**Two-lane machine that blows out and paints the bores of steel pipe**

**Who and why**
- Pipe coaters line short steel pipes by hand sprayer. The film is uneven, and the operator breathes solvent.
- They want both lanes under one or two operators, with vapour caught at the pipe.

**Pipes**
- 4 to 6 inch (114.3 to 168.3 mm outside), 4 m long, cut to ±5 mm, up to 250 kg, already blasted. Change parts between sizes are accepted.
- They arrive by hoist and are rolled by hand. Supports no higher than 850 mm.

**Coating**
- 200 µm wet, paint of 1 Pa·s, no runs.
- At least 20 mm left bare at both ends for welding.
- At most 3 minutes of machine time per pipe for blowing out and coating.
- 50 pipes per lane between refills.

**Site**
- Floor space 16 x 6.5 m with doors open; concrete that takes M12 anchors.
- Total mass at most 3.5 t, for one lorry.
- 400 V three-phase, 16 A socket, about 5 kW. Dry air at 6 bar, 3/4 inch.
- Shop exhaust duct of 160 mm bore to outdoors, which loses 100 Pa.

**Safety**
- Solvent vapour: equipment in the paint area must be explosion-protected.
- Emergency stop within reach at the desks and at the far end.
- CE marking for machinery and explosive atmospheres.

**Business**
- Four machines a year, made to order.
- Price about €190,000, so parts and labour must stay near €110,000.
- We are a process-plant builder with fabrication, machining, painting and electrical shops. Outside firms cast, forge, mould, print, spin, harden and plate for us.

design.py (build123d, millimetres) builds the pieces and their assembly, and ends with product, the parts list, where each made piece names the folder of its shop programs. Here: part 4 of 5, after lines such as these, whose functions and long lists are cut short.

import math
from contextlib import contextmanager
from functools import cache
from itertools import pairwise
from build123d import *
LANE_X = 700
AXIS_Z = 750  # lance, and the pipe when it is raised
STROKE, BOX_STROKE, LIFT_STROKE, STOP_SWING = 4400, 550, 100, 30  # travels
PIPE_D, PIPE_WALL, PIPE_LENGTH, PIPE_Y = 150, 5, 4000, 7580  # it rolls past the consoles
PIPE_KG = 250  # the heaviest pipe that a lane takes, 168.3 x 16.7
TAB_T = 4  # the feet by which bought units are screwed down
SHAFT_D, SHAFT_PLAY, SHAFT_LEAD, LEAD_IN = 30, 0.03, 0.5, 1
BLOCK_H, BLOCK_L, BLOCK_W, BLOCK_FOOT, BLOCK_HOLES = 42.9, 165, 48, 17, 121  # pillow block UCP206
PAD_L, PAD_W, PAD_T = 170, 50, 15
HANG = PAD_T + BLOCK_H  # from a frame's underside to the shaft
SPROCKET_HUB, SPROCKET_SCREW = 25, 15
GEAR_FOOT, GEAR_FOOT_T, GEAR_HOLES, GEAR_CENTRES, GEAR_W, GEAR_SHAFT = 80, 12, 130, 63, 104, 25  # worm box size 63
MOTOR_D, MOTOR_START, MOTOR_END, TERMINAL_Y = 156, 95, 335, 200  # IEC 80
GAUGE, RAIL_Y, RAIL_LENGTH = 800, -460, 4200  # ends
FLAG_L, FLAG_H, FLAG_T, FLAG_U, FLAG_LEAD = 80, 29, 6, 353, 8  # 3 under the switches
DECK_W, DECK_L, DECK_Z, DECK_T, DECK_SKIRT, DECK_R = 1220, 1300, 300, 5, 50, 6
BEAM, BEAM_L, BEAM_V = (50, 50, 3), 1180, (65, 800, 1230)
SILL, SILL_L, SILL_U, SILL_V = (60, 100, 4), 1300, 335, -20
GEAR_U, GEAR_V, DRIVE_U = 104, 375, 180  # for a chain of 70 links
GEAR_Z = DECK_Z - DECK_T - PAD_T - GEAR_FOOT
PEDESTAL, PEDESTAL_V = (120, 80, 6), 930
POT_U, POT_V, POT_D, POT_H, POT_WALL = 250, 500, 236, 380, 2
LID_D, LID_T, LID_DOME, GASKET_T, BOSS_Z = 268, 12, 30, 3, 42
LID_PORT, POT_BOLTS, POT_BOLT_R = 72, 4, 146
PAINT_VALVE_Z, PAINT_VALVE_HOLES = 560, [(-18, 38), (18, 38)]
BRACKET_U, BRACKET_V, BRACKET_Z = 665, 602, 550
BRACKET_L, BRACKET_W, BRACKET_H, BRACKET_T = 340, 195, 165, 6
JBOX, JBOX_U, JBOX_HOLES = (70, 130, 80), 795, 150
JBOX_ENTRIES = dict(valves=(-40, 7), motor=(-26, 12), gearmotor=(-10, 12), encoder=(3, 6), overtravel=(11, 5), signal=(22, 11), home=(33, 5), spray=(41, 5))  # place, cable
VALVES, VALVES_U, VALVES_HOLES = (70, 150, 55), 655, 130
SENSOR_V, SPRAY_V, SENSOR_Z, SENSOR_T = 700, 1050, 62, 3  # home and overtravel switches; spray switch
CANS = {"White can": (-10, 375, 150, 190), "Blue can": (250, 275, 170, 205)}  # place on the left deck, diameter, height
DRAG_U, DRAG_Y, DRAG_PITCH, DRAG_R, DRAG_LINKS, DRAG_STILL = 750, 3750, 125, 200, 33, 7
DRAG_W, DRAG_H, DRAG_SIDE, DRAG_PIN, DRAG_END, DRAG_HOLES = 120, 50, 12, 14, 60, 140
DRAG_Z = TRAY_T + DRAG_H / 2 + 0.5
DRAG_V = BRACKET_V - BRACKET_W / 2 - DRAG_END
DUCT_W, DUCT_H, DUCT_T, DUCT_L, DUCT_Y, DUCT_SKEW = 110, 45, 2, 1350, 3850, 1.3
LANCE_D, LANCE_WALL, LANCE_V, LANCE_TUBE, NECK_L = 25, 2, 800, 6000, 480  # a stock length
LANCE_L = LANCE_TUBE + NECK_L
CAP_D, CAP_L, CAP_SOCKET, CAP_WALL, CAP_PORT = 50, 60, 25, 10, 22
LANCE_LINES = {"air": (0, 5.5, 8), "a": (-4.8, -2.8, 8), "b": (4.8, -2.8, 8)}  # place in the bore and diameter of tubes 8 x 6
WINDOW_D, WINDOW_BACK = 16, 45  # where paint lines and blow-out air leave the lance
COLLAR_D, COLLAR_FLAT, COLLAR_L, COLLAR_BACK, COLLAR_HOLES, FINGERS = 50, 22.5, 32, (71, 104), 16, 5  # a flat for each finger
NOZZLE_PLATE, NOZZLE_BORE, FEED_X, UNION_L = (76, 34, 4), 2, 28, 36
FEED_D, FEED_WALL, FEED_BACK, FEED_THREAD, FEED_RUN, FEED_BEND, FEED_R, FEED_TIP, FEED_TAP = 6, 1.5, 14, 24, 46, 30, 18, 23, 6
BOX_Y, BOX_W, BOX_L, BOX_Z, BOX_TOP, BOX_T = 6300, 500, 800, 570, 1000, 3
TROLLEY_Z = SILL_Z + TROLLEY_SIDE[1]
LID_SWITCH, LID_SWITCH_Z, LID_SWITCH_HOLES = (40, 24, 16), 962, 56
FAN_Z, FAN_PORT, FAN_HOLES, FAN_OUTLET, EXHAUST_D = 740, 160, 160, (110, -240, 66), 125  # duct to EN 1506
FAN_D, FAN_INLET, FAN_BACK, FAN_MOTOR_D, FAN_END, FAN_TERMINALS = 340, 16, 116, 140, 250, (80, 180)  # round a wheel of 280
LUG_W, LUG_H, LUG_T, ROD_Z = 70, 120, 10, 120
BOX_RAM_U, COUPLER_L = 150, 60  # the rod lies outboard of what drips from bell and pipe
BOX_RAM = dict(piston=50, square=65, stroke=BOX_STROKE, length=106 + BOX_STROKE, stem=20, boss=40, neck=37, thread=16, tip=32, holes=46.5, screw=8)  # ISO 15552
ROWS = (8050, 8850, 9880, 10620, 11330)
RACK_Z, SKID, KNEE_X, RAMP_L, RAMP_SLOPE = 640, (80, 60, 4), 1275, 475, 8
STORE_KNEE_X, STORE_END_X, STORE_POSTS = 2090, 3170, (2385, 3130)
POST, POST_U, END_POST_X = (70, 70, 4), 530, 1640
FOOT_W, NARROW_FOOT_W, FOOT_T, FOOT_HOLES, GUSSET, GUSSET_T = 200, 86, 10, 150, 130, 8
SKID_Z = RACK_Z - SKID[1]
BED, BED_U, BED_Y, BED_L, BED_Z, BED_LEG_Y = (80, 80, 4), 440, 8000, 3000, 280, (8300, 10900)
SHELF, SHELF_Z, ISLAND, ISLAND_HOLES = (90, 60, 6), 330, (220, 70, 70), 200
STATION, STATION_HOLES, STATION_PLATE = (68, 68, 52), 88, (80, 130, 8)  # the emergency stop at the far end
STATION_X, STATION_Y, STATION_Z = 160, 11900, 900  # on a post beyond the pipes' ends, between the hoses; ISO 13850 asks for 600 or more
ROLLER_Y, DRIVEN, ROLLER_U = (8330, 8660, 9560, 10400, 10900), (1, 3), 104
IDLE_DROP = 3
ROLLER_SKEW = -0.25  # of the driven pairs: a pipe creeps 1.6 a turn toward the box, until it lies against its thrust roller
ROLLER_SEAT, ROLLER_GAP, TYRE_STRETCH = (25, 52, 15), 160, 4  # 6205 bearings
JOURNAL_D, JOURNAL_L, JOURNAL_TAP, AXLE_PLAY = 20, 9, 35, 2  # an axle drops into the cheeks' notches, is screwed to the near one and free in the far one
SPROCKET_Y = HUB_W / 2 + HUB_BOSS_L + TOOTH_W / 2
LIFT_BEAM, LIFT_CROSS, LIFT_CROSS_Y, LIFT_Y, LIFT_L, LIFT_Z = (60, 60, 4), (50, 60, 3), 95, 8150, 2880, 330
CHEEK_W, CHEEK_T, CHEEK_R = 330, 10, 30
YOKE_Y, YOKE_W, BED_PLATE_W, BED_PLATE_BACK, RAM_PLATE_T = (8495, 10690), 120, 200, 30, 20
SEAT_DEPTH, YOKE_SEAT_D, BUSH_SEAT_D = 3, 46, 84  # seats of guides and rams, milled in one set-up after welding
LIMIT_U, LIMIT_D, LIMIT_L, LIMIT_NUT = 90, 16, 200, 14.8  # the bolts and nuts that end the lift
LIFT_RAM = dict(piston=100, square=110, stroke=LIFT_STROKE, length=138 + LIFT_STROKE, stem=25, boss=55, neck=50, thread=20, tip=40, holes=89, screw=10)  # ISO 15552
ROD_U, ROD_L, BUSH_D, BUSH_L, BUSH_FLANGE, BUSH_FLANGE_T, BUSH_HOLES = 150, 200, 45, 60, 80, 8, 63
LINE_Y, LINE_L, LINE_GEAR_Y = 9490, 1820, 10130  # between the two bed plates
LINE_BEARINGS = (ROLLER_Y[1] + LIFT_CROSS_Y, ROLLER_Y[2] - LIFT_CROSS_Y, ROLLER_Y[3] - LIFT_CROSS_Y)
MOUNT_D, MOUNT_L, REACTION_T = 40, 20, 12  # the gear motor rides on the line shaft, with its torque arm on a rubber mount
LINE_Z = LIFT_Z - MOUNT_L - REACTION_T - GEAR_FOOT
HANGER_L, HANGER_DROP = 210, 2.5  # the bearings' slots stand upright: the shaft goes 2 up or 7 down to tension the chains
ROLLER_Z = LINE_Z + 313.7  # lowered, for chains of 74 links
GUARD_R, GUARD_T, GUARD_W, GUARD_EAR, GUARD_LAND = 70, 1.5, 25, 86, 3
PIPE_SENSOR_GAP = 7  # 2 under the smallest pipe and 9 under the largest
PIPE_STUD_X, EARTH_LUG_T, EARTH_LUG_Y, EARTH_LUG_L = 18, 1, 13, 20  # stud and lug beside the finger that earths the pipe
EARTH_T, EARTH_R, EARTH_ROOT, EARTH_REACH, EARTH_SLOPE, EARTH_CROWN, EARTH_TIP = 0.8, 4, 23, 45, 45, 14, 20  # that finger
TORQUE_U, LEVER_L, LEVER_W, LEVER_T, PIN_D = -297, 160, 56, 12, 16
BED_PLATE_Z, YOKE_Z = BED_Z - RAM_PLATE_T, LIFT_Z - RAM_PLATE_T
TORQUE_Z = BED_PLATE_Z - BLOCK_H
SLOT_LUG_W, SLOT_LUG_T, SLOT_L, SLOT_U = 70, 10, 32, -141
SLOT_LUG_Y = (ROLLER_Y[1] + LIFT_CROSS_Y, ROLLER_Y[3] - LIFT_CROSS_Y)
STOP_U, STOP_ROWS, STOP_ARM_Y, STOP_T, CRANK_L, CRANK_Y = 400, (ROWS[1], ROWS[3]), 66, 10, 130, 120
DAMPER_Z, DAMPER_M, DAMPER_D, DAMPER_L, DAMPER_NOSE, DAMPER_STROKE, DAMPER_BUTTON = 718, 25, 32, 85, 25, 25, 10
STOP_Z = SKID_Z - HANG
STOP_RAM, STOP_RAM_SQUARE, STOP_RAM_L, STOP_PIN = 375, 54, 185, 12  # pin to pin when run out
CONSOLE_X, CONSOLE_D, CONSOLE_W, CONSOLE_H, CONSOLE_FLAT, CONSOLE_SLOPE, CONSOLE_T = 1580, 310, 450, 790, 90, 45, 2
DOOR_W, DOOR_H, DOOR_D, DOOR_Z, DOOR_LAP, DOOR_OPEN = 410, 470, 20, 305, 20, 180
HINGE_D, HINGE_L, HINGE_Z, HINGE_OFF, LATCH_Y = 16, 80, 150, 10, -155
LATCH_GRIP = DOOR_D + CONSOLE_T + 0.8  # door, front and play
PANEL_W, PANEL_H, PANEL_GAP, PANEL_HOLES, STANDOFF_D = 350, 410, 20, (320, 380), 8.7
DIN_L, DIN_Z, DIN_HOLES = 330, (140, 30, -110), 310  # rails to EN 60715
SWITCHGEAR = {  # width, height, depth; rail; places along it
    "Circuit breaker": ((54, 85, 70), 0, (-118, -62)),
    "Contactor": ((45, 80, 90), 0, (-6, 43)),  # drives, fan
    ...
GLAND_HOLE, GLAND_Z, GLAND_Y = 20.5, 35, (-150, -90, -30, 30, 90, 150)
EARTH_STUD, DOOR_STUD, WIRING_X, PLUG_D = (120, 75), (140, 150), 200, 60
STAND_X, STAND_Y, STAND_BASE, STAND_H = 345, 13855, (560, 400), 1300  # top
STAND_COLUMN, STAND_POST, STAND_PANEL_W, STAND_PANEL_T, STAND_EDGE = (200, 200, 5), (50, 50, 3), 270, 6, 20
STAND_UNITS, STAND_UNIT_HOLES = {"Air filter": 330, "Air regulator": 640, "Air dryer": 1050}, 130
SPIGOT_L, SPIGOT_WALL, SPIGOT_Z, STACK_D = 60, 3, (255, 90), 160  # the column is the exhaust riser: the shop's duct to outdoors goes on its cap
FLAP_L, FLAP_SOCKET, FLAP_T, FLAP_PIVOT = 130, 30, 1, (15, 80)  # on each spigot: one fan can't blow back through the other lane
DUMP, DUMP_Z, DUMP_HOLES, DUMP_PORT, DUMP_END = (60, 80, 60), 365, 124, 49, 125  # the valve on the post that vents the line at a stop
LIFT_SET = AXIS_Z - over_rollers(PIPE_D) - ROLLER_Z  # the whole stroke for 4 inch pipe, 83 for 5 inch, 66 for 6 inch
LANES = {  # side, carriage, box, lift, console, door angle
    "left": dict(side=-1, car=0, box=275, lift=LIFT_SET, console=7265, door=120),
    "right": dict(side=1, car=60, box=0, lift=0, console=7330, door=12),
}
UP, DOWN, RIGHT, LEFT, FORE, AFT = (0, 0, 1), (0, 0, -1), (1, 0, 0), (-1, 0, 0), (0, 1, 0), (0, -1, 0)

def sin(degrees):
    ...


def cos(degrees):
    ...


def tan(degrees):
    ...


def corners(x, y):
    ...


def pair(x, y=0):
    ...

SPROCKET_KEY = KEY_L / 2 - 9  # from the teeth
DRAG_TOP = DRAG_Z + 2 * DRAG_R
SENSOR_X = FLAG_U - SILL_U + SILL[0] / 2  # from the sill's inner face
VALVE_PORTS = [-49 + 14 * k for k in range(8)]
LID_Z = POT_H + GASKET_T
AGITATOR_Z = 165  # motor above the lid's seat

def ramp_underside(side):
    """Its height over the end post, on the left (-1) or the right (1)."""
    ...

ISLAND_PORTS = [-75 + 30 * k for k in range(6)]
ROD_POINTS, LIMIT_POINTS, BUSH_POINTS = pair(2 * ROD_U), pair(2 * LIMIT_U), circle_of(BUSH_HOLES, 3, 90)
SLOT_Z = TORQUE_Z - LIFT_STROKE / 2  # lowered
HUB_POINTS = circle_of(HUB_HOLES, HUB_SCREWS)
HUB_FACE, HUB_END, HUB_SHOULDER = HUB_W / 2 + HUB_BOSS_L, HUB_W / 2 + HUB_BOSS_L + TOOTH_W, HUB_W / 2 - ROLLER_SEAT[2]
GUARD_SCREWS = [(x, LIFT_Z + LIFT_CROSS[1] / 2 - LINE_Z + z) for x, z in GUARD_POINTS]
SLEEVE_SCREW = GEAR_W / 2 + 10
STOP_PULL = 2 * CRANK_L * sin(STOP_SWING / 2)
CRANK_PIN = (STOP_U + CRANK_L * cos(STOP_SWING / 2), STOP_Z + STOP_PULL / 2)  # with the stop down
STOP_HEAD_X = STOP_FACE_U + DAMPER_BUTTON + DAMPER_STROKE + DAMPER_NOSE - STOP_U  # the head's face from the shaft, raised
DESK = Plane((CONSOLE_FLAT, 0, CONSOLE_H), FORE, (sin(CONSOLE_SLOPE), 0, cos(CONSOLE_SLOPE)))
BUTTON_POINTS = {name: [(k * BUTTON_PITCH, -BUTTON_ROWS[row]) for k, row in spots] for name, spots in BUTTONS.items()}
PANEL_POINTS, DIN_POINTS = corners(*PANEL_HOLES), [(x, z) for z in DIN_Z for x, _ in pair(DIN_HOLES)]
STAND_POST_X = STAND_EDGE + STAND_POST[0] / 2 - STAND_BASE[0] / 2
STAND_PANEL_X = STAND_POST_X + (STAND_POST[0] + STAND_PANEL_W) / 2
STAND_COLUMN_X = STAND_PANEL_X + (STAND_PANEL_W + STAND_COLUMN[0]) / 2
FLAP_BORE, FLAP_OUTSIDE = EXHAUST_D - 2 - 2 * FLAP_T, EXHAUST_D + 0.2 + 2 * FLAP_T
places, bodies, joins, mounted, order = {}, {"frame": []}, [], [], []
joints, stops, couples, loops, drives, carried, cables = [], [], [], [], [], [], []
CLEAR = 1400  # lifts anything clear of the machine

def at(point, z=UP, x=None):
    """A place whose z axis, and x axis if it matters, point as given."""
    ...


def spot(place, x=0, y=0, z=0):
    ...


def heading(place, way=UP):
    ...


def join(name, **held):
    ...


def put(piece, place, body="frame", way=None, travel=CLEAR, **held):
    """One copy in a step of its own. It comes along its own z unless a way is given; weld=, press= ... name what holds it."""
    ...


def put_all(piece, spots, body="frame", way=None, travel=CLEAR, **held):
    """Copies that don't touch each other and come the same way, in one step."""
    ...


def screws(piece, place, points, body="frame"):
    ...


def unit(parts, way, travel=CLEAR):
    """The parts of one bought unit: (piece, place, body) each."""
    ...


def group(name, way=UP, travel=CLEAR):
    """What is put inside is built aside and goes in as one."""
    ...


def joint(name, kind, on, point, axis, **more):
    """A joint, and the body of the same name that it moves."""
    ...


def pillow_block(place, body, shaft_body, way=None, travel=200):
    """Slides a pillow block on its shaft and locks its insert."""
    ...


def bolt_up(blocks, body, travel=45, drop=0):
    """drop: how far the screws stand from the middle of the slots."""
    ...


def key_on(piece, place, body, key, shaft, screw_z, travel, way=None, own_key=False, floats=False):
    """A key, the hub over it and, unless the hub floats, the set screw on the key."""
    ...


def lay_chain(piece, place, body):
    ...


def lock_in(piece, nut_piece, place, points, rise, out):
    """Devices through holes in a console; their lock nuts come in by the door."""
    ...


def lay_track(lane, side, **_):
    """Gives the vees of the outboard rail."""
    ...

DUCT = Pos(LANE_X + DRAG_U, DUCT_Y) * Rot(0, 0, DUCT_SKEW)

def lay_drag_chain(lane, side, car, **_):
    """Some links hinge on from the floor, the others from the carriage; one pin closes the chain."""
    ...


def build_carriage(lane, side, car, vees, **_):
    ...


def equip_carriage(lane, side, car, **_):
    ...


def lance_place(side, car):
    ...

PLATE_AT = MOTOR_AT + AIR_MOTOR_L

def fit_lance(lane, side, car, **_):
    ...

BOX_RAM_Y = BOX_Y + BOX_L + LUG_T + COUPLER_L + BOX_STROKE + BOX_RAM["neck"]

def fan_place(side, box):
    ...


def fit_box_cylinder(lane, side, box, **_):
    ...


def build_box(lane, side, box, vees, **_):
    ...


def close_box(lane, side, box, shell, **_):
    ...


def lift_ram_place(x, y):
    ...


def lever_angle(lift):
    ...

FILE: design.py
def build_bed(lane, side, lift, box, **_):
    body, shaft_body, x = f"{lane} lift", f"{lane} torque shaft", side * LANE_X
    # The controller frees the lift only when the box is back from the pipe's end
    joint(body, "slide", "frame", (x, YOKE_Y[0], LIFT_Z + lift), UP, range=[-lift, LIFT_SET - lift], after={f"{lane} box": -box})
    with group(f"{lane} bed"):
        with group(f"{lane} bed frame"):
            beams = []
            for u, _ in pair(2 * BED_U):
                feet = put_all("Narrow foot", [Pos(x + u, y) for y in BED_LEG_Y])
                legs = [put("Bed leg", Pos(x + u, y, FOOT_T), weld=foot) for y, foot in zip(BED_LEG_Y, feet)]
                beams.append(put("Bed beam", Pos(x + u, BED_Y, BED_Z + BED[1] / 2), weld=legs))
                mounted.extend(feet)
            put_all("Bed plate", [Pos(x, y, BED_PLATE_Z) for y in YOKE_Y], way=DOWN, travel=(30, (CLEAR, 0, 0)), weld=beams)
            put("Stop lug", at(spot(stop_ram_place(side)), AFT), way=DOWN, weld=beams[1])
        for y in YOKE_Y:
            ram = lift_ram_place(x, y)
            parts = unit([("Lift cylinder", ram, "frame"), ("Lift cylinder rod", ram * Pos(0, 0, lift), body)], DOWN, 250)
            screws("Screw M10x35", ram * Pos(0, 0, RAM_PLATE_T), corners(LIFT_RAM["holes"], LIFT_RAM["holes"]))
            put("Washer M20", ram * Pos(0, 0, LIFT_RAM["neck"] + lift), body, travel=60)
            put_all("Limit bolt", [at((x + u, y, BED_PLATE_Z), DOWN) for u, _ in LIMIT_POINTS], travel=LIMIT_L + 10)
            put_all("Guide bush", [Pos(x + u, y, BED_Z - SEAT_DEPTH) for u, _ in ROD_POINTS], travel=100)
            screws("Screw M6x20", Pos(x, y, BED_Z - SEAT_DEPTH + BUSH_FLANGE_T), [(u + a, b) for u, _ in ROD_POINTS for a, b in BUSH_POINTS])
        blocks = [at((x + TORQUE_U, y, TORQUE_Z), way, UP) for y, way in zip(YOKE_Y, (AFT, FORE))]
        levers = [at((x + TORQUE_U, y + way * (SLOT_LUG_T + LEVER_T + 4) / 2, TORQUE_Z), (0, -way, 0), (cos(lever_angle(lift)), 0, sin(lever_angle(lift)))) for y, way in zip(SLOT_LUG_Y, (1, -1))]
        with group(shaft_body, DOWN, 400):
            with group(f"{lane} torque weldment"):
                shaft = put("Torque shaft", at((x + TORQUE_U, sum(YOKE_Y) / 2, TORQUE_Z), FORE), shaft_body)
                for lever in levers:
                    put("Torque lever", lever, shaft_body, travel=450, weld=shaft)
            for place in blocks:
                pillow_block(place, "frame", shaft_body)
        bolt_up(blocks, "frame")
    joint(shaft_body, "hinge", "frame", (x + TORQUE_U, YOKE_Y[0], TORQUE_Z), AFT)
    pins = [lever * Pos(LEVER_L, 0, LEVER_T / 2) for lever in levers]
    loops.append({"type": "slot", "between": [body, shaft_body], "at": spot(pins[0], z=7), "axis": list(FORE), "along": list(RIGHT)})
    drives.append({"joint": body, "by": parts, "rated": 8000, "peak": 9400, "speed": 40, "brake": True})
    return pins

def fit_roller(name, body, place, driven):
    """Gives the sprocket."""
    with group(name, travel=400):
        hub = put("Roller hub", place, name)
        put("Tyre", place, name, FORE, 120, press=hub)
        axle = put("Roller axle", place, body, travel=200)
        for turn in (0, 180):
            seat = place * Rot(turn, 0, 0) * Pos(0, 0, HUB_SHOULDER)
            outer, inner = unit([("Roller bearing outer", seat, name), ("Roller bearing inner", seat, body)], heading(seat), 80)
            join(outer, press=hub)
            join(inner, press=axle)
            put("Roller spacer", seat * Pos(0, 0, ROLLER_SEAT[2]), body, travel=50)
        sprocket = driven and put("Roller sprocket", place * Pos(0, 0, SPROCKET_Y), name, travel=50)
        if driven:
            screws("Screw M6x16", place * Pos(0, 0, HUB_END), HUB_POINTS, name)
    put("Flange screw", place * Pos(0, 0, ROLLER_GAP / 2 + CHEEK_T), body, travel=35)
    joint(name, "hinge", body, spot(place), heading(place, DOWN))
    return sprocket


def rotator_gear_place(side, lift):
    return at((side * LANE_X + ROLLER_U, LINE_GEAR_Y, LINE_Z + lift), AFT, UP)


def cheek_bracket(side, lift, way):
    """On the middle pair's cheeks: the earthing finger's bracket on the near one (-1), the pipe sensor's on the far one (1)."""
    y = ROLLER_Y[2] + way * (ROLLER_GAP / 2 + CHEEK_T + SENSOR_T) + AXLE_PLAY * (way > 0)
    below = PIPE_SENSOR_GAP + 25 - SENSOR_T if way > 0 else EARTH_REACH
    return at((side * LANE_X, y, AXIS_Z - PIPE_D / 2 - below + lift - LIFT_SET), DOWN, (0, way, 0))


def fit_guard(name, body, place):
    """A chain case in two halves. The place lies on the cross tube's face, on the line shaft, and looks toward the chain."""
    for way in (-1, 1):
        def layer(start, t):
            return place * at((0, 0, start + t * (way < 0)), (0, 0, way), (way, 0, 0))

        with group(f"{name}{'ab'[way > 0]}", heading(place, (way, 0, 0)), (70, (0, 0, 600))):
            back = put("Guard back", layer(0, GUARD_T), body)
            band = put("Guard band", layer(GUARD_T, GUARD_W), body, FORE, 40, weld=back)
            put("Guard front", layer(GUARD_T + GUARD_W, GUARD_T), body, FORE, 40, weld=band)
        screws("Screw M5x8", place * Pos(0, 0, GUARD_T), [(way * x, z) for x, z in GUARD_SCREWS], body)


def build_rotator(lane, side, lift, pins, **_):
    body, line, here = f"{lane} lift", f"{lane} line shaft", Pos(side * LANE_X, 0, lift)
    skew = Pos(ROLLER_U, -SPROCKET_Y) * Rot(0, 0, ROLLER_SKEW) * Pos(-ROLLER_U, SPROCKET_Y)  # about the sprocket, which stays over the line shaft's
    stations = [here * Pos(0, y, ROLLER_Z) * (skew if k in DRIVEN else Pos(0, 0, -IDLE_DROP)) for k, y in enumerate(ROLLER_Y)]
    guarded = [ROLLER_Y[k] - LIFT_CROSS_Y for k in DRIVEN]
    with group(f"{lane} rotator"):
        with group(f"{lane} lift frame"):
            beams = put_all("Lift beam", [here * Pos(u, LIFT_Y, LIFT_Z + LIFT_BEAM[1] / 2) for u, _ in pair(2 * SILL_U)], body)
            ys = [y + way * LIFT_CROSS_Y for y in ROLLER_Y for way in (-1, 1)]
            cross = {y: put("Drive cross" if y in guarded else "Lift cross", here * Pos(0, y, LIFT_Z + LIFT_CROSS[1] / 2), body, weld=beams) for y in ys}
            put_all("Yoke", [here * Pos(0, y, YOKE_Z) for y in YOKE_Y], body, DOWN, weld=beams)
            for k, (y, station) in enumerate(zip(ROLLER_Y, stations)):  # the cheeks are welded in a jig that holds their notches
                for way in (-1, 1):
                    cheek = put("Cheek" if k in DRIVEN else "Low cheek", station * at((0, way * ROLLER_GAP / 2 + AXLE_PLAY * (way > 0), 0), (0, way, 0), (-way, 0, 0)), body, UP, weld=cross[y + way * LIFT_CROSS_Y])
                    if y == ROLLER_Y[2]:
                        put("Sensor bracket" if way > 0 else "Earth bracket", cheek_bracket(side, lift, way), body, UP, weld=cheek)
            for y in SLOT_LUG_Y:
                put("Slot lug", here * at((SLOT_U, y, SLOT_Z), AFT), body, DOWN, weld=cross[y])
            for y in LINE_BEARINGS:
                hanger = put("Bearing hanger", here * at((ROLLER_U + BLOCK_H, y, LINE_Z - HANGER_DROP), RIGHT, FORE), body, DOWN, weld=cross[y])
                put("Gusset", here * Pos(ROLLER_U + HANG, y, LIFT_Z), body, DOWN, weld=[hanger, cross[y]])
        for y in YOKE_Y:
            put_all("Guide rod", [here * Pos(u, y, YOKE_Z + SEAT_DEPTH) for u, _ in ROD_POINTS], body, DOWN, 50)
            screws("Screw M12x35", here * Pos(0, y, LIFT_Z), ROD_POINTS, body)
        # The far rollers go in first, so that a driver reaches each screw through the nearer cheeks' notches
        rollers = {(k, u): fit_roller(f"{lane} roller {k + 1}{'ab'[u > 0]}", body, station * at((u, 0, 0), AFT, UP), k in DRIVEN and u > 0) for k, station in [*enumerate(stations)][::-1] for u, _ in pair(2 * ROLLER_U)}
        on_shaft = lambda y, way=FORE, x=UP: here * at((ROLLER_U, y, LINE_Z), way, x)
        gear, blocks, wheels = rotator_gear_place(side, lift), [on_shaft(y, AFT, RIGHT) for y in LINE_BEARINGS], [on_shaft(ROLLER_Y[k] - SPROCKET_Y) for k in DRIVEN]
        mount = here * at((-SILL_U, LINE_GEAR_Y, LIFT_Z), DOWN)
        put("Rubber mount", mount, body, travel=30)
        with group(line, DOWN, 400):
            put("Line shaft", on_shaft(LINE_Y), line)
            put("Key", gear, line, UP, 20)
            motor = unit([("Rotator gearmotor", gear, body), ("Rotator output", gear, line)], FORE, 450)
            put("Set screw M6x6", gear * at((-SHAFT_D / 2 - 6, 0, SLEEVE_SCREW), LEFT), line, travel=20)
            for place in blocks[1::-1]:
                pillow_block(place, body, line, travel=LINE_L / 2 + 50)
            near = key_on("Shaft sprocket", wheels[0], line, SPROCKET_KEY, SHAFT_D, SPROCKET_SCREW, 100, AFT)
            pillow_block(blocks[2], body, line, FORE)
            far = key_on("Shaft sprocket", wheels[1], line, SPROCKET_KEY, SHAFT_D, SPROCKET_SCREW, 100)
            put("Torque arm", here * Pos(ROLLER_U, LINE_GEAR_Y, LINE_Z + GEAR_FOOT), body, travel=40)
            screws("Screw M10x25", gear * at((GEAR_FOOT - GEAR_FOOT_T, 0, 0), LEFT), corners(GEAR_HOLES, GEAR_HOLES), body)
        bolt_up(blocks, body, (110, (0, 0, -400)), HANGER_DROP)
        screws("Screw M8x20", mount * Pos(0, 0, MOUNT_L + REACTION_T), [(0, 0)], body)
        joint(line, "hinge", body, spot(gear), FORE)
        for k, place, sprocket in zip(DRIVEN, wheels, (near, far)):
            couples.append({"follows": f"{lane} roller {k + 1}b", "drive": line, "between": [rollers[k, ROLLER_U], sprocket], "belt": lay_chain("Roller chain", place, body)})
            fit_guard(f"{lane} guard {k + 1}", body, on_shaft(ROLLER_Y[k] - LIFT_CROSS_Y + LIFT_CROSS[0] / 2, FORE, LEFT))
        leaf = cheek_bracket(side, lift, -1) * at((SENSOR_X, 0, 0), DOWN, FORE)  # a bare finger rubs under the pipe and earths it
        put("Earth finger", leaf, body, travel=40)
        screws("Screw M4x8", leaf * Pos(0, 0, EARTH_T), pair(0, COLLAR_HOLES), body)
        earth = cheek_bracket(side, lift, -1) * Pos(PIPE_STUD_X, 0, SENSOR_T)
        put("Screw M6x16", earth * at((0, 0, -SENSOR_T), DOWN), body, travel=30)
        put("Earth lug", earth, body, travel=30)
        put("Nut M6", earth * Pos(0, 0, EARTH_LUG_T), body, travel=30)
        put("Proximity switch", cheek_bracket(side, lift, 1) * Pos(SENSOR_X, 0, SENSOR_T), body, travel=35)
    for k in (0, 1):  # jammed pairs: those on the rams leave the yokes free to float, those on the limit bolts set the pipe's height
        put_all("Thin nut M20", [here * Pos(0, y, LIFT_Z + 0.2 + 10 * k) for y in YOKE_Y], body, travel=50)
        put_all("Nut M16", [Pos(side * LANE_X + u, y, LIFT_Z + LIFT_SET + LIMIT_NUT * k) for y in YOKE_Y for u, _ in LIMIT_POINTS], travel=70)
    for pin in pins:
        put("Lever pin", pin, f"{lane} torque shaft", travel=40)
    carried.append({"on": beams[0], "at": spot(here, 0, PIPE_Y + PIPE_LENGTH / 2, AXIS_Z - LIFT_SET), "payload_kg": PIPE_KG})
    drives.append({"joint": line, "by": motor, "rated": 85, "peak": 125, "speed": 350})  # 0.75 kW, 1750 rpm, 30:1 worm at 70%


# ================================================================ rack and pipe stops
STOP_RAM_Y = STOP_ROWS[1] - CRANK_Y


def stop_blocks(side):
    return [at((side * LANE_X + STOP_U, y, STOP_Z), FORE, UP) for y in STOP_ROWS]


def stop_ram_place(side):
    return at((side * LANE_X + CRANK_PIN[0], STOP_RAM_Y, CRANK_PIN[1] - STOP_RAM), AFT, DOWN)


def lay_stop_shaft(lane, side, **_):
    body, x = f"{lane} stop", side * LANE_X + STOP_U
    on_shaft = lambda y, angle: at((x, y, STOP_Z), AFT, (cos(angle), 0, sin(angle)))
    arms = {way: on_shaft(y - way * STOP_ARM_Y, STOP_SWING) for y, way in zip(STOP_ROWS, (-1, 1))}  # by the way to its skid
    joint(body, "hinge", "frame", (x, STOP_ROWS[0], STOP_Z), AFT)
    with group(body):
        with group(f"{lane} stop weldment"):
            shaft = put("Stop shaft", on_shaft(sum(STOP_ROWS) / 2, 0), body)
            put("Stop crank", on_shaft(STOP_RAM_Y, STOP_SWING / 2), body, FORE, 200, weld=shaft)
            for way, place in arms.items():
                arm = put("Stop arm", place, body, (0, way, 0), 150, weld=shaft)
                put("Stop head", place * at((STOP_HEAD_X + PAD_T / 2, DAMPER_Z - STOP_Z, 0), (way, 0, 0), (0, 0, -way)), body, heading(place, LEFT), 50, weld=arm)
        for k, ((way, place), bearing) in enumerate(zip(arms.items(), stop_blocks(side)), 1):
            pillow_block(bearing, "frame", body, (0, way, 0))
            seat = place * at((STOP_HEAD_X, DAMPER_Z - STOP_Z, 0), LEFT)
            plunger = joint(f"{lane} damper {k}", "slide", body, spot(seat), heading(seat, DOWN), range=[0, DAMPER_STROKE], holds_by="load")
            unit([("Damper", seat, body), ("Damper plunger", seat, plunger)], heading(seat), DAMPER_L + 10)


def fit_stop_cylinder(lane, side, **_):
    barrel, ram, rear = f"{lane} stop barrel", f"{lane} stop ram", stop_ram_place(side)
    fork = rear * Pos(-STOP_RAM, 0)
    for place, way in zip(stop_blocks(side), (-1, 1)):
        bolt_up([place], "frame", (45, (0, way * 60, 0), (0, 0, CLEAR)))
    parts = unit([("Stop cylinder", rear, barrel), ("Stop cylinder rod", fork, ram)], RIGHT, 45)
    for place, body in ((rear, barrel), (fork, ram)):
        put("Clevis pin", place * Pos(0, 0, -STOP_T / 2 - 0.3), body, travel=45)
    joint(barrel, "hinge", "frame", spot(rear), AFT)
    joint(ram, "slide", barrel, spot(fork), DOWN, range=[0, STOP_PULL])
    stops.append({"joint": ram, "at": STOP_PULL, "between": [f"Stop head-{2 * list(LANES).index(lane) + 2}", f"Skid-{ROWS.index(STOP_ROWS[1]) + 1}"]})
    loops.append({"between": [ram, f"{lane} stop"], "at": spot(fork), "axis": list(AFT)})
    drives.append({"joint": ram, "by": parts, "rated": 540, "peak": 630, "speed": 80})  # bore 40 at 6 bar, pulling; the arms weigh 90 N on it


def build_row(k, y):
    middle, last = RACK_Z - SKID[1] / 2, y == ROWS[-1]

    def prop(foot, piece, x, beam, gussets=(), web="Gusset", z=SKID_Z, slope=0):
        upright = put(piece, Pos(x, y, FOOT_T), way=DOWN, weld=beam)
        mounted.append(put(foot, Pos(x, y), way=DOWN, weld=upright))
        for way in gussets:
            put(web, Pos(x + way * POST[0] / 2, y, z - way * POST[0] / 2 * tan(slope)) * Rot(0, 0, 90 - 90 * way), way=AFT, travel=150, weld=[upright, beam])
        return upright

    def ramp(x, side, beam):
        place = Pos(x, y, middle) * Rot(0, RAMP_SLOPE + 90 - 90 * side, 0)
        return put("Ramp", place, way=heading(place, RIGHT), travel=100, weld=beam), place

    with group(f"row {k}"):
        skid = put("Skid", Pos(0, y, middle))
        (rise, place), (fall, _) = ramp(-KNEE_X, -1, skid), ramp(KNEE_X, 1, skid)
        put("End stop", place * at((RAMP_L, 0, 0), RIGHT, AFT), travel=100, weld=rise)
        prop("Foot", "Tall post", -END_POST_X, rise, [1], "Sharp gusset", ramp_underside(-1), RAMP_SLOPE)
        prop("Foot", "Short post", END_POST_X, fall, [-1], "Blunt gusset", ramp_underside(1), RAMP_SLOPE)
        posts = [prop("Foot", "Post", side * LANE_X, skid, (-1, 1)) if last else [prop("Narrow foot", "Post", side * LANE_X + u, skid) for u, _ in pair(2 * POST_U)] for side in (-1, 1)]
        if k == 1:
            put("Shelf", Pos(0, y, SHELF_Z), way=AFT, travel=200, weld=[posts[0][1], posts[1][0]])
        for side in (-1, 1):
            if y in STOP_ROWS:
                put("Bearing pad", Pos(side * LANE_X + STOP_U, y, SKID_Z - PAD_T) * Rot(0, 0, 90), way=DOWN, weld=skid)
    with group(f"trestle {k}"):
        skid = put("Store skid", Pos(STORE_KNEE_X, y, middle))
        rise, place = ramp(STORE_KNEE_X, -1, skid)
        put("End stop", place * at((RAMP_L, 0, 0), RIGHT, FORE), travel=100, weld=rise)  # coated pipes come to rest against it, and are slung from there
        put("End stop", at((STORE_END_X, y, middle), RIGHT, FORE), travel=100, weld=skid)
        for x, gussets in zip(STORE_POSTS, ((-1, 1), (-1,))):
            prop("Foot", "Post", x, skid, gussets)


ISLAND_AT = Pos(0, ROWS[0], SHELF_Z + SHELF[1] / 2)
STATION_AT = Pos(STATION_X, STATION_Y, STATION_Z)


# ================================================================ consoles and air stand
def console_place(side, console):
    return Pos(side * CONSOLE_X, console) * Rot(0, 0, 90 - 90 * side)


PANEL = at((PANEL_GAP, 0, DOOR_Z), RIGHT, FORE)


def build_console(lane, side, console, door, **_):
    here, leaf, latch = console_place(side, console), f"{lane} door", f"{lane} latch"
    hinge = here * Pos(CONSOLE_D + HINGE_OFF, DOOR_W / 2 + HINGE_OFF, DOOR_Z)
    swung, out = hinge * Rot(0, 0, door), (side * 2 * CONSOLE_D, 0, 0)
    skin = swung * at((DOOR_D - HINGE_OFF, -DOOR_W / 2 - HINGE_OFF, 0), LEFT, FORE)
    with group(f"{lane} console"):
        with group(f"{lane} console case"):
            back = put("Console back", here)
            front = put("Console front", here, way=heading(here, (1, 0, 1)), travel=400, weld=back)
            for way in (-1, 1):
                put("Console side", here * Pos(0, way * (CONSOLE_W - CONSOLE_T) / 2), way=heading(here, (0, way, 0)), travel=100, weld=[back, front])
            pins = put_all("Hinge pin", [hinge * Pos(0, 0, z) for _, z in pair(0, 2 * HINGE_Z)], way=heading(here, RIGHT), travel=50, weld=front)
        put("Door gasket", here * at((CONSOLE_D, 0, DOOR_Z), RIGHT, FORE), travel=40, glue=front)
        put_all("Standoff", [here * PANEL * Pos(x, y, -PANEL_GAP) for x, y in PANEL_POINTS], way=heading(here, LEFT), travel=40, press=back)
        lock_in("Cable gland", "Gland nut", here * at((0, 0, GLAND_Z), LEFT, FORE), [(y, 0) for y in GLAND_Y], 200, out)
        put("Screw M6x16", here * at((0, *EARTH_STUD), LEFT), travel=40)
        put("Nut M6", here * at((CONSOLE_T, *EARTH_STUD), RIGHT), travel=(50, (0, 0, 200), out))
        lock_in("Cable gland" if side > 0 else "Blanking plug", "Gland nut", here * at((CONSOLE_D, 0, GLAND_Z), RIGHT, FORE), [(GLAND_Y[0], 0)], 200, out)
        for piece, points in BUTTON_POINTS.items():
            lock_in(piece, "Button nut", here * DESK.location, points, -300, out)
        face = here * PANEL * Pos(0, 0, CONSOLE_T)
        with group(f"{lane} panel", heading(face), 400):
            put("Mounting panel", here * PANEL, travel=100)
            rails = put_all("DIN rail", [face * Pos(0, z) for z in DIN_Z], travel=100)
            screws("Screw M5x12", face * Pos(0, 0, 1), DIN_POINTS)
            put_all("Nut M5", [here * PANEL * at((x, z, 0), DOWN) for x, z in DIN_POINTS], travel=20)
        screws("Screw M6x10", face, PANEL_POINTS)
        for piece, (_, row, along) in SWITCHGEAR.items():
            put_all(piece, [face * Pos(x, DIN_Z[row]) for x in along], travel=400, snap=rails[row])
        with group(leaf, UP, 60):
            with group(f"{lane} door leaf"):
                sheet = put("Console door", skin, leaf)
                put_all("Hinge socket", [swung * Pos(0, 0, z) for _, z in pair(0, 2 * HINGE_Z)], leaf, heading(swung, FORE), 50, weld=sheet)
            put("Screw M6x10", skin * at((*DOOR_STUD, 0), DOWN), leaf, travel=30)
            put("Nut M6", skin * Pos(*DOOR_STUD, CONSOLE_T), leaf, travel=30)
            lock = skin * at((LATCH_Y, 0, 0), DOWN, RIGHT)
            parts = unit([("Latch housing", lock, leaf), ("Latch spindle", lock, latch)], heading(lock), 50)
            put("Gland nut", lock * at((0, 0, -CONSOLE_T), DOWN), leaf, travel=40)
            cam = lock * Pos(0, 0, -LATCH_GRIP)
            put("Latch cam", cam, latch, heading(lock, DOWN), 30)
            screws("Screw M6x10", cam * at((0, 0, -3), DOWN), [(0, 0)], latch)
    mounted.append(back)
    joint(leaf, "hinge", "frame", spot(hinge), UP, range=[-door, DOOR_OPEN - door], holds_by="hand", lifts_off=True)
    joint(latch, "hinge", leaf, spot(lock), heading(lock), range=[0, 90], holds_by=parts)
    return skin


STAND = Pos(STAND_X, STAND_Y)
STAND_PANEL = STAND * at((STAND_PANEL_X, -STAND_PANEL_T / 2, FOOT_T), AFT, RIGHT)
SPIGOTS = [STAND * at((STAND_COLUMN_X, -STAND_COLUMN[1] / 2, FOOT_T + z), AFT) for z in SPIGOT_Z]
DUMP_AT = STAND * at((STAND_POST_X - STAND_POST[0] / 2, 0, DUMP_Z), LEFT, AFT)


def build_stand():
    with group("air stand"):
        with group("air stand frame"):
            base = put("Stand base", STAND)
            uprights = [put(piece, STAND * Pos(x, 0, FOOT_T), weld=base) for piece, x in (("Stand column", STAND_COLUMN_X), ("Stand post", STAND_POST_X))]
            put("Stand panel", STAND_PANEL, travel=200, weld=uprights)
            put("Stand cap", STAND * Pos(0, 0, FOOT_T + STAND_H), weld=uprights)
            put_all("Duct spigot", SPIGOTS, travel=100, weld=uprights[0])
        for piece, z in STAND_UNITS.items():
            put(piece, STAND_PANEL * Pos(0, z), travel=200)
            screws("Screw M6x10", STAND_PANEL * Pos(0, z, TAB_T), pair(STAND_UNIT_HOLES))
        put("Dump valve", DUMP_AT, travel=100)
        screws("Screw M5x12", DUMP_AT * Pos(0, 0, TAB_T), pair(0, DUMP_HOLES))
        for lane, spigot in zip(LANES, SPIGOTS):
            sleeve = spigot * Pos(0, 0, SPIGOT_L)
            pivot = sleeve * Pos(0, *FLAP_PIVOT)
            flap = joint(f"{lane} flap", "hinge", "frame", spot(pivot), RIGHT, range=[0, 75], holds_by="load")
            unit([("Flap sleeve", sleeve, "frame"), ("Flap", pivot, flap)], AFT, 60)
            for way in (-1, 1):
                put("Screw M5x8", sleeve * at((way * FLAP_OUTSIDE / 2, 0, -FLAP_SOCKET / 2), (way, 0, 0)), travel=25)
    mounted.append(base)


def load_work():
    """The pipe on the left rotator and the paint cans on the left deck."""
    centre = (-LANE_X, PIPE_Y, AXIS_Z)
    put("Pipe", at(centre, FORE), "pipe", FORE, PIPE_LENGTH)
    # The pipe only lies on the rollers: 35 down it rests on the skids, and the rollers sink on without it
    joint("pipe", "turn-slide", "left lift", centre, FORE, range=[0, 100], lifts_off=True, loose=True)
    for name, (u, v, _, h) in CANS.items():
        place = Pos(u - LANE_X, LANES["left"]["car"] + v, DECK_Z)
        can = put(name, place, "left carriage", rests="Deck-1")
        put(f"{name} lid", place * Pos(0, 0, h), "left carriage", press=can)


def lay_out():
    vees = {lane: lay_track(lane, **pose) for lane, pose in LANES.items()}
    mounted.extend(put("Hose duct", DUCT * Pos(0, k * DUCT_L)) for k in range(3))  # they only stand on the floor, over the hoses
    halves = {}
    for lane, pose in LANES.items():
        fit_box_cylinder(lane, **pose)
        build_rotator(lane, pins=build_bed(lane, **pose), **pose)
        lay_stop_shaft(lane, **pose)
    for k, y in enumerate(ROWS, 1):
        build_row(k, y)
    put("Valve island", ISLAND_AT, way=AFT, travel=200)
    screws("Screw M6x10", ISLAND_AT * Pos(0, 0, TAB_T), pair(ISLAND_HOLES))
    with group("stop post"):
        with group("stop post frame"):
            foot = put("Narrow foot", Pos(STATION_X, STATION_Y))
            upright = put("Station post", Pos(STATION_X, STATION_Y, FOOT_T), weld=foot)
            put("Station plate", STATION_AT, weld=upright)
        put("Stop station", STATION_AT, travel=100)
        screws("Screw M6x10", STATION_AT * Pos(0, 0, TAB_T), pair(0, STATION_HOLES))
    mounted.append(foot)
    build_stand()
    for lane, pose in LANES.items():
        fit_stop_cylinder(lane, **pose)
        shell = build_box(lane, vees=vees[lane], **pose)
        build_carriage(lane, vees=vees[lane], **pose)
        links = lay_drag_chain(lane, **pose)
        fit_lance(lane, **pose)
        close_box(lane, shell=shell, **pose)
        equip_carriage(lane, **pose)
        skin = build_console(lane, **pose)
        halves[lane] = wire_lane(lane=lane, links=links, skin=skin, **pose)
    wire_line(**halves)
    load_work()


# ================================================================ cables and hoses
RED_HOSE, PALE_TUBE, BLUE_TUBE, BLACK_CORD, GREY_CORD, EARTH_WIRE = "#a8404c rubber", "#c4d0e4 plastic", "#24407c plastic", "black rubber", "#5c6068 plastic", "#7cb518 plastic"
SAFETY_WIRE = "#e8a020 plastic"
LOOSE = 400  # the radius that a free hose takes if it has the room
DRAG_LINES = {"pots": (-34, 16, RED_HOSE), "head": (-12, 16, RED_HOSE), "motor": (12, 12, BLACK_CORD), "signal": (33, 11, GREY_CORD)}  # place across the chain, diameter
GLAND_LINES = ("motor", "signal", "rotator", "fan", "island", "link")
# The groups of the terminal row; the valves' cores of the carriage's and the island's cables lie on "valves" and "spray"
ROW = ("mains", "link", "carriage", "island", "valves", "spray", "fan", "earth")
ISLAND_Z, ISLAND_BACK, ISLAND_FRONT = SHELF_Z + SHELF[1] / 2, ROWS[0] - ISLAND[1] / 2, ROWS[0] + ISLAND[1] / 2
CROSSING_Y, CROSSING_Z, HOSE_Y, GAP_Y = 7800, 55, 7960, 8220  # where cables hop the rails, where hoses pass their ends, and between rack and bed legs
AIR_HOSE = 20  # bore 13
AIR_WAY = [(-170, 13850), (-520, 13850), (-560, 13350), (0, 12300)]
MAINS_WAY = [(2080, 7180), (2350, 6650), (2650, 6450), (2940, 5930), (3200, 5730)]
PLUG = Pos(3400, 5600, PLUG_D / 2) * at((0, 0, 0), (3, -2, 0))


def run(body, r, points):
    """Straights between the points, with corners of radius r or as large as they have room for."""
    points = [Vector(p) for p in points]
    legs = [b - a for a, b in pairwise(points)]
    room = [leg.length * (0.95 if k in (0, len(legs) - 1) else 0.49) for k, leg in enumerate(legs)]
    marks = [(points[0], legs[0])]
    for k, (a, b) in enumerate(pairwise(legs)):
        back = min(r * tan(a.get_angle(b) / 2), room[k], room[k + 1])
        if back > 0.5:
            marks += [(points[k + 1] - a.normalized() * back, a), (points[k + 1] + b.normalized() * back, b)]
    return [[body, [round(v, 2) for v in p], [round(v, 4) for v in way.normalized()]] for p, way in [*marks, (points[-1], legs[-1])]]


def cable(d, finish, *runs):
    cables.append({"d": d, "finish": finish, "through": [mark for part in runs for mark in part]})


def local(place, points):
    return [spot(place, *p) for p in points]


def outboard(side, y, points):
    """Points given as (u, v, z): u outward from the lane's middle, v on from y."""
    return [(side * (LANE_X + u), y + v, z) for u, v, z in points]


def terminal(piece, k, top, which=0):
    """Terminal k in the upper (1) or lower (-1) row of a device, in the console's frame."""
    (w, h, depth), row, along = SWITCHGEAR[piece]
    return spot(PANEL, along[which] + (k + 0.5) * w / (w // 15) - w / 2, DIN_Z[row] + top * (h - 15) / 2, CONSOLE_T + depth - 16)


def in_row(name, top=-1):
    """Cables end on the lower side of the terminal row, the console's own wires on the upper."""
    return terminal("Terminal block", ROW.index(name), top)


def from_console(here, line, end):
    """From a terminal to just outside the line's gland."""
    y, x = GLAND_Y[GLAND_LINES.index(line)], WIRING_X + 10 * GLAND_LINES.index(line)
    return local(here, [end, (x, *end[1:]), (x, y, GLAND_Z), (-100, y, GLAND_Z)])


def wire_console(lane, side, console, skin, **_):
    here = console_place(side, console)

    def between(a, b, x):
        return [a, (x, *a[1:]), (x, *b[1:]), b]

    def from_desk(piece, k, b, x):
        return [*local(DESK.location, [(*BUTTON_POINTS[piece][k], z) for z in (-45, -80)]), (x, b[1], DOOR_Z + PANEL_H / 2 + 30), (x, *b[1:]), b]

    t = terminal
    power = [(from_desk, "Isolator", 0, b) for b in (in_row("mains", 1), t("Circuit breaker", 1, 1), t("Circuit breaker", 1, 1, 1))]
    power += [(between, a, b) for a, b in (
        (t("Circuit breaker", 1, -1), t("Contactor", 0, 1)), (t("Circuit breaker", 2, -1, 1), t("Power supply", 1, 1)),
        (t("Contactor", 0, -1), t("Inverter", 0, 1)), (t("Contactor", 1, -1), t("Inverter", 0, 1, 1)),
        (t("Circuit breaker", 0, -1, 1), t("Motor breaker", 1, 1)), (t("Motor breaker", 1, -1), t("Contactor", 0, 1, 1)))]
    control = [(from_desk, piece, k, t("Controller", first + k, 1)) for piece, first in (("Push button", 0), ("Speed knob", 2)) for k in (0, 1)]
    control += [(between, a, b) for a, b in (
        (t("Power supply", 0, -1), t("Controller", 6, 1)), (t("Power supply", 1, -1), t("Safety relay", 0, -1)),
        (t("Controller", 1, -1), t("Inverter", 3, 1)), (t("Controller", 5, -1), t("Inverter", 3, 1, 1)),
        (in_row("carriage", 1), t("Controller", 0, -1)), (in_row("island", 1), t("Controller", 2, -1)), (t("Contactor", 2, -1, 1), in_row("fan")))]
    # The stop circuit: the relay's inputs are its upper terminals, its outputs the lower ones
    desk = (("Emergency stop", 0), ("Push button", 2), ("Key switch", 0), ("Fan switch", 0))
    safety = [(from_desk, *device, t("Safety relay", k, 1)) for k, device in enumerate(desk)]
    safety += [(between, in_row(name, 1), t("Safety relay", k, 1)) for k, name in enumerate(("link", "carriage", "island", "fan"), len(desk))]
    outputs = {1: [t("Contactor", 2, 1)], 2: [t("Inverter", 2, 1), t("Inverter", 2, 1, 1)], 3: [t("Controller", 5, 1)],
               4: [in_row("valves", 1)], 5: [in_row("spray", 1)], 6: [in_row("link", 1)], 7: [t("Contactor", 2, 1, 1)]}
    safety += [(between, t("Safety relay", k, -1), b) for k, loads in outputs.items() for b in loads]
    earth = [(between, in_row("earth"), (16, *EARTH_STUD))]
    for d, finish, wires in ((6, BLACK_CORD, power), (4, BLUE_TUBE, control), (4, SAFETY_WIRE, safety), (4, EARTH_WIRE, earth)):
        for k, (route, *ends) in enumerate(wires):
            cable(d, finish, run("frame", 5 * d, local(here, route(*ends, WIRING_X + 6 * k))))
    y, z = EARTH_STUD[0] - 10, DOOR_Z - DOOR_STUD[1]
    strap = run("frame", 20, local(here, [(16, *EARTH_STUD), (WIRING_X - 40, *EARTH_STUD), (WIRING_X, y, z), (WIRING_X + 40, y, z)]))
    cable(4, EARTH_WIRE, strap, run(f"{lane} door", 20, local(skin, [(*DOOR_STUD, 40), (*DOOR_STUD, 10)])))


def wire_drag_chain(lane, side, car, console, links, **_):
    here, body = console_place(side, console), f"{lane} carriage"
    sources = {"motor": terminal("Inverter", 1, -1), "signal": in_row("carriage")}
    for k, (line, (u, d, finish)) in enumerate(DRAG_LINES.items()):
        if line in sources:
            start = from_console(here, line, sources[line])
            end = (JBOX_U, BRACKET_V + JBOX_ENTRIES[line][0], BRACKET_Z + 40)
        else:
            x = side * (70 - 24 * k)
            start = [(x, ISLAND_BACK, ISLAND_Z + 20), (x, ISLAND_BACK - 130, ISLAND_Z + 20), (x, HOSE_Y + 24 * k, DRAG_Z)]
            end = (VALVES_U, BRACKET_V + 8 + 22 * k, BRACKET_Z)
        if side > 0:  # through the duct
            beyond = (HOSE_Y + 24 * (k % 2)) + 20 * (k > 1)
            floor = [(spot(DUCT, u, beyond - DUCT_Y)[0], beyond, DRAG_Z), *local(DUCT, [(u, 3 * DUCT_L - 200, d / 2), (u, 400, d / 2)])]
            floor = [(start[-1][0], beyond, DRAG_Z)] * (k > 1) + floor
        else:  # loose on the floor
            floor = outboard(side, 0, [(DRAG_U - 200 + u, HOSE_Y + 24 * k, DRAG_Z)] * (k < 2) + [(DRAG_U + du + u * 0.6, y, d / 2) for du, y in ((-200, 6600), (10, 5700), (40, 5100))])
        floor += outboard(side, DRAG_Y, [(DRAG_U + u, 180, DRAG_Z), (DRAG_U + u, 0, DRAG_Z)])
        chain = [[carrier, spot(place, side * u), heading(place, FORE)] for carrier, place in links[DRAG_STILL - 1 :]]
        rise = outboard(side, car, [(DRAG_U + u, DRAG_V + DRAG_END + BRACKET_T, DRAG_TOP), (end[0], end[1], end[2] - 50 * (line in sources)), end])
        cable(d, finish, run("frame", 6 * d, start + floor), chain, [[body, list(rise[0]), list(FORE)], *[[body, list(p), list(UP)] for p in rise[1 + (line not in sources) :]]])

def wire_carriage(lane, side, car, **_):
    body, here, lance = f"{lane} carriage", Pos(side * LANE_X, car), lance_place(side, car)
    strip, under, over, motor_z = BRACKET_Z + 40, DECK_Z - DECK_SKIRT - 18, DECK_Z - DECK_T - BEAM[1] / 2, GEAR_Z - GEAR_CENTRES
    tail, plug_z = GEAR_V + MOTOR_END + 100, SENSOR_Z + SENSOR_T + 32

    def from_box(line, points):
        v, d = JBOX_ENTRIES[line]
        start = [(JBOX_U, BRACKET_V + v, strip), (JBOX_U, BRACKET_V + v, under), (DECK_W / 2 - 50, BRACKET_V + v, under)]
        cable(d, BLACK_CORD, run(body, 6 * d, outboard(side, car, start + points)))

    def over_sill(v):
        return [(SILL_U + 90, v, over), (SILL_U - 40, v, over)]

    def to_inboard(v, switch):
        return [*over_sill(v), (80 - SILL_U, v, over), (80 - SILL_U, v, plug_z + 28), (-FLAG_U, v, plug_z + 28), (-FLAG_U, switch, plug_z + 28), (-FLAG_U, switch, plug_z)]

    terminal_v = GEAR_V + TERMINAL_Y
    from_box("gearmotor", [*over_sill(terminal_v), (GEAR_U + 100, terminal_v, under), (GEAR_U + 45, terminal_v, under)])
    from_box("encoder", [*over_sill(SENSOR_V - 60), (GEAR_U + 110, SENSOR_V, under - 20), (GEAR_U + 110, tail + 60, motor_z), (GEAR_U, tail + 60, motor_z), (GEAR_U, tail, motor_z)])
    from_box("overtravel", [(FLAG_U + 90, SENSOR_V, plug_z + 28), (FLAG_U, SENSOR_V, plug_z + 28), (FLAG_U, SENSOR_V, plug_z)])
    from_box("home", to_inboard(SENSOR_V + 50, SENSOR_V))
    from_box("spray", [(DECK_W / 2 - 50, SPRAY_V - 50, under), *to_inboard(SPRAY_V - 50, SPRAY_V)])
    v, d = JBOX_ENTRIES["valves"]
    cable(d, GREY_CORD, run(body, 40, outboard(side, car, [(u, BRACKET_V + v, z) for u, z in ((JBOX_U, strip), (JBOX_U, BRACKET_Z - 60), (VALVES_U, BRACKET_Z - 60), (VALVES_U, BRACKET_Z))])))

    lid, cap_v, air = DECK_Z + LID_Z, LANCE_V + CAP_SOCKET - CAP_L, LANCE_LINES["air"]
    regulator_z, inlet_z, near, far = lid + BOSS_Z + 38, lid + AGITATOR_Z + 52, side * POT_U, -side * POT_U
    regulator = lambda x: [(x + 180, POT_V - LID_PORT, regulator_z), (x + 36, POT_V - LID_PORT, regulator_z)]
    agitator = lambda x: [(side * 440, 680, 800), (x + 80, 640, inlet_z + 60), (x + 80, POT_V + 22, inlet_z + 60), (x + 80, POT_V + 22, inlet_z)]
    pilot = lambda way: [(side * 420, 800, 430), (way * 260, 800, 430), (way * 260, PEDESTAL_V, PAINT_VALVE_Z), (way * (PEDESTAL[0] / 2 + 106), PEDESTAL_V, PAINT_VALVE_Z)]
    routes = [
        local(here, [(side * 440, 260, DECK_Z + 30), (near + 110, 260, DECK_Z + 30), *regulator(near)]),
        local(here, [(side * 420, 720, 450), (far + 180, 720, 450), *regulator(far)]),
        *[local(here, agitator(x)) for x in (near, far)],
        *[local(here, pilot(way)) for way in (side, -side)],
        local(here, [(side * 400, 780, 720), (0, cap_v + CAP_PORT, AXIS_Z + 150), (0, cap_v + CAP_PORT, AXIS_Z + CAP_D / 2 + 20)]),  # blow-out air
        [spot(here, side * 380, 720, 640), *local(lance, [(*air[:2], -150), (*air[:2], CAP_SOCKET - CAP_L - 15)])],  # spin head
    ]
    for k, (v, route) in enumerate(zip(VALVE_PORTS, routes)):
        edge = BRACKET_U - BRACKET_L / 2
        outlet = outboard(side, car + BRACKET_V + v, [(u, 0, BRACKET_Z + 14) for u in (VALVES_U - VALVES[0] / 2 - 10, edge + 20, edge - 35 - 3 * k)])
        inside = run(body, 60, local(lance, [(*air[:2], CAP_SOCKET - CAP_L), (*air[:2], LANCE_L - 70), (0, 0, LANCE_L - 34), (0, 0, LANCE_L - 20)]))
        cable(8, PALE_TUBE, run(body, LOOSE, outlet[:2])[:1], run(body, LOOSE, outlet[1:] + route), inside * (route is routes[-1]))
    # Paint: pot to valve, valve to nozzle. At 1 Pa s and 6 bar the two lines pass 220 ml/min: 200 um wet at 42 mm/s, or 8 Hz on the travel motor
    for way in (-1, 1):
        x, dip, port = way * (PEDESTAL[0] / 2 + 26), (way * POT_U, POT_V + LID_PORT), LANCE_LINES["b" if way < 0 else "a"]
        cable(10, PALE_TUBE, run(body, LOOSE, local(here, [(*dip, lid + BOSS_Z + 66), (*dip, lid + 210), (way * 150, 740, lid + 180), (x, 780, PAINT_VALVE_Z), (x, PEDESTAL_V - 40, PAINT_VALVE_Z)])))
        loop = local(here, [(x, PEDESTAL_V + 40, PAINT_VALVE_Z), (x, PEDESTAL_V + 130, PAINT_VALVE_Z), (way * 130, PEDESTAL_V + 130, AXIS_Z + 40), (way * 130, cap_v - 80, AXIS_Z + 40)])
        window, feed = LANCE_L - WINDOW_BACK, math.copysign(FEED_X, port[0])
        inside = local(lance, [(*port[:2], -115), (*port[:2], window - 6), (feed, 0, window + 20), (feed, 0, PLATE_AT - FEED_BACK - UNION_L)])
        cable(port[2], PALE_TUBE, run(body, 30, loop + inside))


def wire_rack(lane, side, box, lift, console, **_):
    here, x = console_place(side, console), side * LANE_X

    def to_middle(line, end, k, d):
        """From the console over the rails to the floor between the lanes."""
        start, y = from_console(here, line, end), CROSSING_Y + 20 * k
        beside = side * (LANE_X + GAUGE / 2 + 90 + 25 * k)
        return [*start, (side * (LANE_X + DRAG_U - 30), start[-1][1], CROSSING_Z), (beside, start[-1][1], CROSSING_Z), (beside, y, CROSSING_Z), (side * 230, y, CROSSING_Z), (side * (85 - 25 * k), y, d / 2)]

    fan, floor = spot(fan_place(side, box), -side * 30, *FAN_TERMINALS), to_middle("fan", terminal("Contactor", 0, -1, 1), -1, 9)
    hang = run(f"{lane} box", 70, [(side * 170, fan[1] + 140, fan[2] - 200), (fan[0], fan[1] + 140, fan[2]), fan])
    cable(9, BLACK_CORD, run("frame", 45, [*floor, (floor[-1][0], BOX_Y + BOX_L + 250, 4.5)]), hang)
    motor, floor = spot(rotator_gear_place(side, lift), 28, TERMINAL_Y, 45), to_middle("rotator", terminal("Inverter", 1, -1, 1), 0, 10)
    floor += [(floor[-1][0], motor[1] + 60, 5), (motor[0], motor[1] + 60, 5), (motor[0], motor[1] - 120, 5), (motor[0], motor[1] - 260, 70), (motor[0], motor[1] - 260, 170)]
    cable(10, BLACK_CORD, run("frame", 50, floor), [[f"{lane} lift", [motor[0], motor[1] - 20, motor[2]], list(FORE)], [f"{lane} lift", motor, list(FORE)]])
    floor = to_middle("island", in_row("island"), 2, 9)
    cable(9, GREY_CORD, run("frame", 45, [*floor, *[(floor[-1][0], y, z) for y, z in ((ISLAND_BACK - 110, 4.5), (ISLAND_BACK - 110, ISLAND_Z + 30), (ISLAND_BACK, ISLAND_Z + 30))]]))

    def from_island(d, valve, k, y, tail, body="frame", finish=None, tied=2):
        """An air line (8) or a switch lead (4): down to the floor, along it to y, and on; its last points are tied to the body."""
        port, z, drop = side * (ISLAND_PORTS[-1 - valve] + (9 if d < 8 else 0)), ISLAND_Z + 12 + 16 * (k % 2), ISLAND_FRONT + 55 + 12 * k
        marks = run("frame", 5 * d, [(port, ISLAND_FRONT + 10 * (d == 8), z), (port, drop, z), (port, drop, d * (k + 0.5)), (port, y, d * (k + 0.5)), *tail(port)])
        cable(d, finish or (BLUE_TUBE if d == 8 else GREY_CORD), marks[:-tied], [[body, *mark[1:]] for mark in marks[-tied:]])

    top, ram_x = ROD_Z + BOX_RAM["square"] / 2 + 18, x + side * BOX_RAM_U
    for k, (port, switch) in enumerate(((17, 55), (-17, -55))):
        y, z = BOX_RAM_Y + k * BOX_RAM["length"], BED_PLATE_Z - k * LIFT_RAM["length"]
        air, lead, beside = min(y + port, GAP_Y), min(y + switch, GAP_Y), ram_x - BOX_RAM["square"] / 2 - 30
        from_island(8, 0, k, air, lambda u: [(u, air, CROSSING_Z + 14), (x, air, CROSSING_Z + 14), (x, air, top + 45), *[(ram_x, air, top + 45)] * k, (ram_x, y + port, top + 45), (ram_x, y + port, top)])
        from_island(4, 0, k, lead, lambda u: [(u, lead, CROSSING_Z), (beside, lead, CROSSING_Z), (beside, y + switch, ROD_Z), (beside + 27, y + switch, ROD_Z)])
        for n, ram in enumerate(YOKE_Y):
            rise = [(x, ram + 160, 4)] * (k == 0)
            from_island(8, 1, k + 2 * n, ram + 70, lambda u: [*rise, (x, ram + 160, z - port), (x, ram + LIFT_RAM["square"] / 2 + 18, z - port)])
        from_island(4, 1, k, YOKE_Y[0] + 20 * k, lambda u: [(x - LIFT_RAM["square"] / 2 - out, YOKE_Y[0], h) for out, h in ((24 + 8 * k, 2), (24 + 8 * k, z - switch), (3, z - switch))])
    for k, (d, along, out) in enumerate(((8, -52, 16), (8, -20 - STOP_RAM_L, 16), (4, -110, 0))):
        end = spot(stop_ram_place(side), along, 0, STOP_RAM_SQUARE / 2 + out)
        from_island(d, 2, k, STOP_RAM_Y - 150 - 15 * k, lambda u: [(end[0], STOP_RAM_Y - 95, d / 2), (end[0], STOP_RAM_Y - 95, end[2]), end], f"{lane} stop barrel")
    for k, (way, point, finish) in enumerate(((-1, (PIPE_STUD_X, EARTH_LUG_Y, SENSOR_T + EARTH_LUG_L), EARTH_WIRE), (1, (SENSOR_X, 0, SENSOR_T + 32), GREY_CORD))):  # earth lug, pipe sensor
        end = spot(cheek_bracket(side, lift, way), *point)
        y = end[1] + way * 60
        from_island(4, 1, k + 2, y, lambda u: [(x, y, 2), (x, y + way * 150, 200), (x, y, end[2] - 120), (x, end[1], end[2] - 60), end], f"{lane} lift", finish, 5)
    lid, lane_x = spot(fan_place(side, box), -side * LID_SWITCH[0] / 2, LID_SWITCH_Z - FAN_Z, 12), side * 80
    lead = run("frame", 30, [(lane_x, y, z) for y, z in ((ISLAND_BACK, ISLAND_Z + 34), (ISLAND_BACK - 170, ISLAND_Z + 34), (ISLAND_BACK - 170, 2.5), (BOX_Y + BOX_L + 250, 2.5))])
    cable(5, GREY_CORD, lead, run(f"{lane} box", 70, [(side * 160, lid[1] + 140, FAN_Z - 130), (side * 260, lid[1] + 140, lid[2] - 60), (lid[0], lid[1] + 140, lid[2]), lid]))

    # The exhaust hose is an antistatic concertina duct, clipped on its spigots, which takes up the box's travel; it lies on the small lines under the bed
    outlet, spigot, low = spot(fan_place(side, box), *FAN_OUTLET), spot(SPIGOTS[side > 0], z=SPIGOT_L + FLAP_L), CROSSING_Z + 20 + EXHAUST_D / 2
    along = lambda *points: [(outlet[0], y, z) for y, z in points]
    lying = EXHAUST_D / 2 + AIR_HOSE * (side < 0)  # the left one crosses the air hose
    way = [*along((GAP_Y, low), (GAP_Y + 40, low), (GAP_Y + 230, low - 35), (ROWS[4], low - 35), (ROWS[4] + 400, lying)), (spigot[0] - 220 * (side < 0), spigot[1] - 900, lying), (spigot[0], spigot[1] - 300, spigot[2]), spigot]
    on_trolley = along(*[(y, TROLLEY_Z + EXHAUST_D / 2) for y in (outlet[1] + 215, BOX_Y + box + BOX_L + 50)])
    cable(EXHAUST_D, GREY_CORD, [[f"{lane} box", outlet, list(DOWN)], *[[f"{lane} box", list(p), list(FORE)] for p in on_trolley]], run("frame", LOOSE, way))
    return to_middle("link", in_row("link"), 4, 12)[:-1]


def wire_lane(**lane):
    """Gives the lane's half of the cable between the consoles."""
    wire_console(**lane)
    wire_drag_chain(**lane)
    wire_carriage(**lane)
    return wire_rack(**lane)
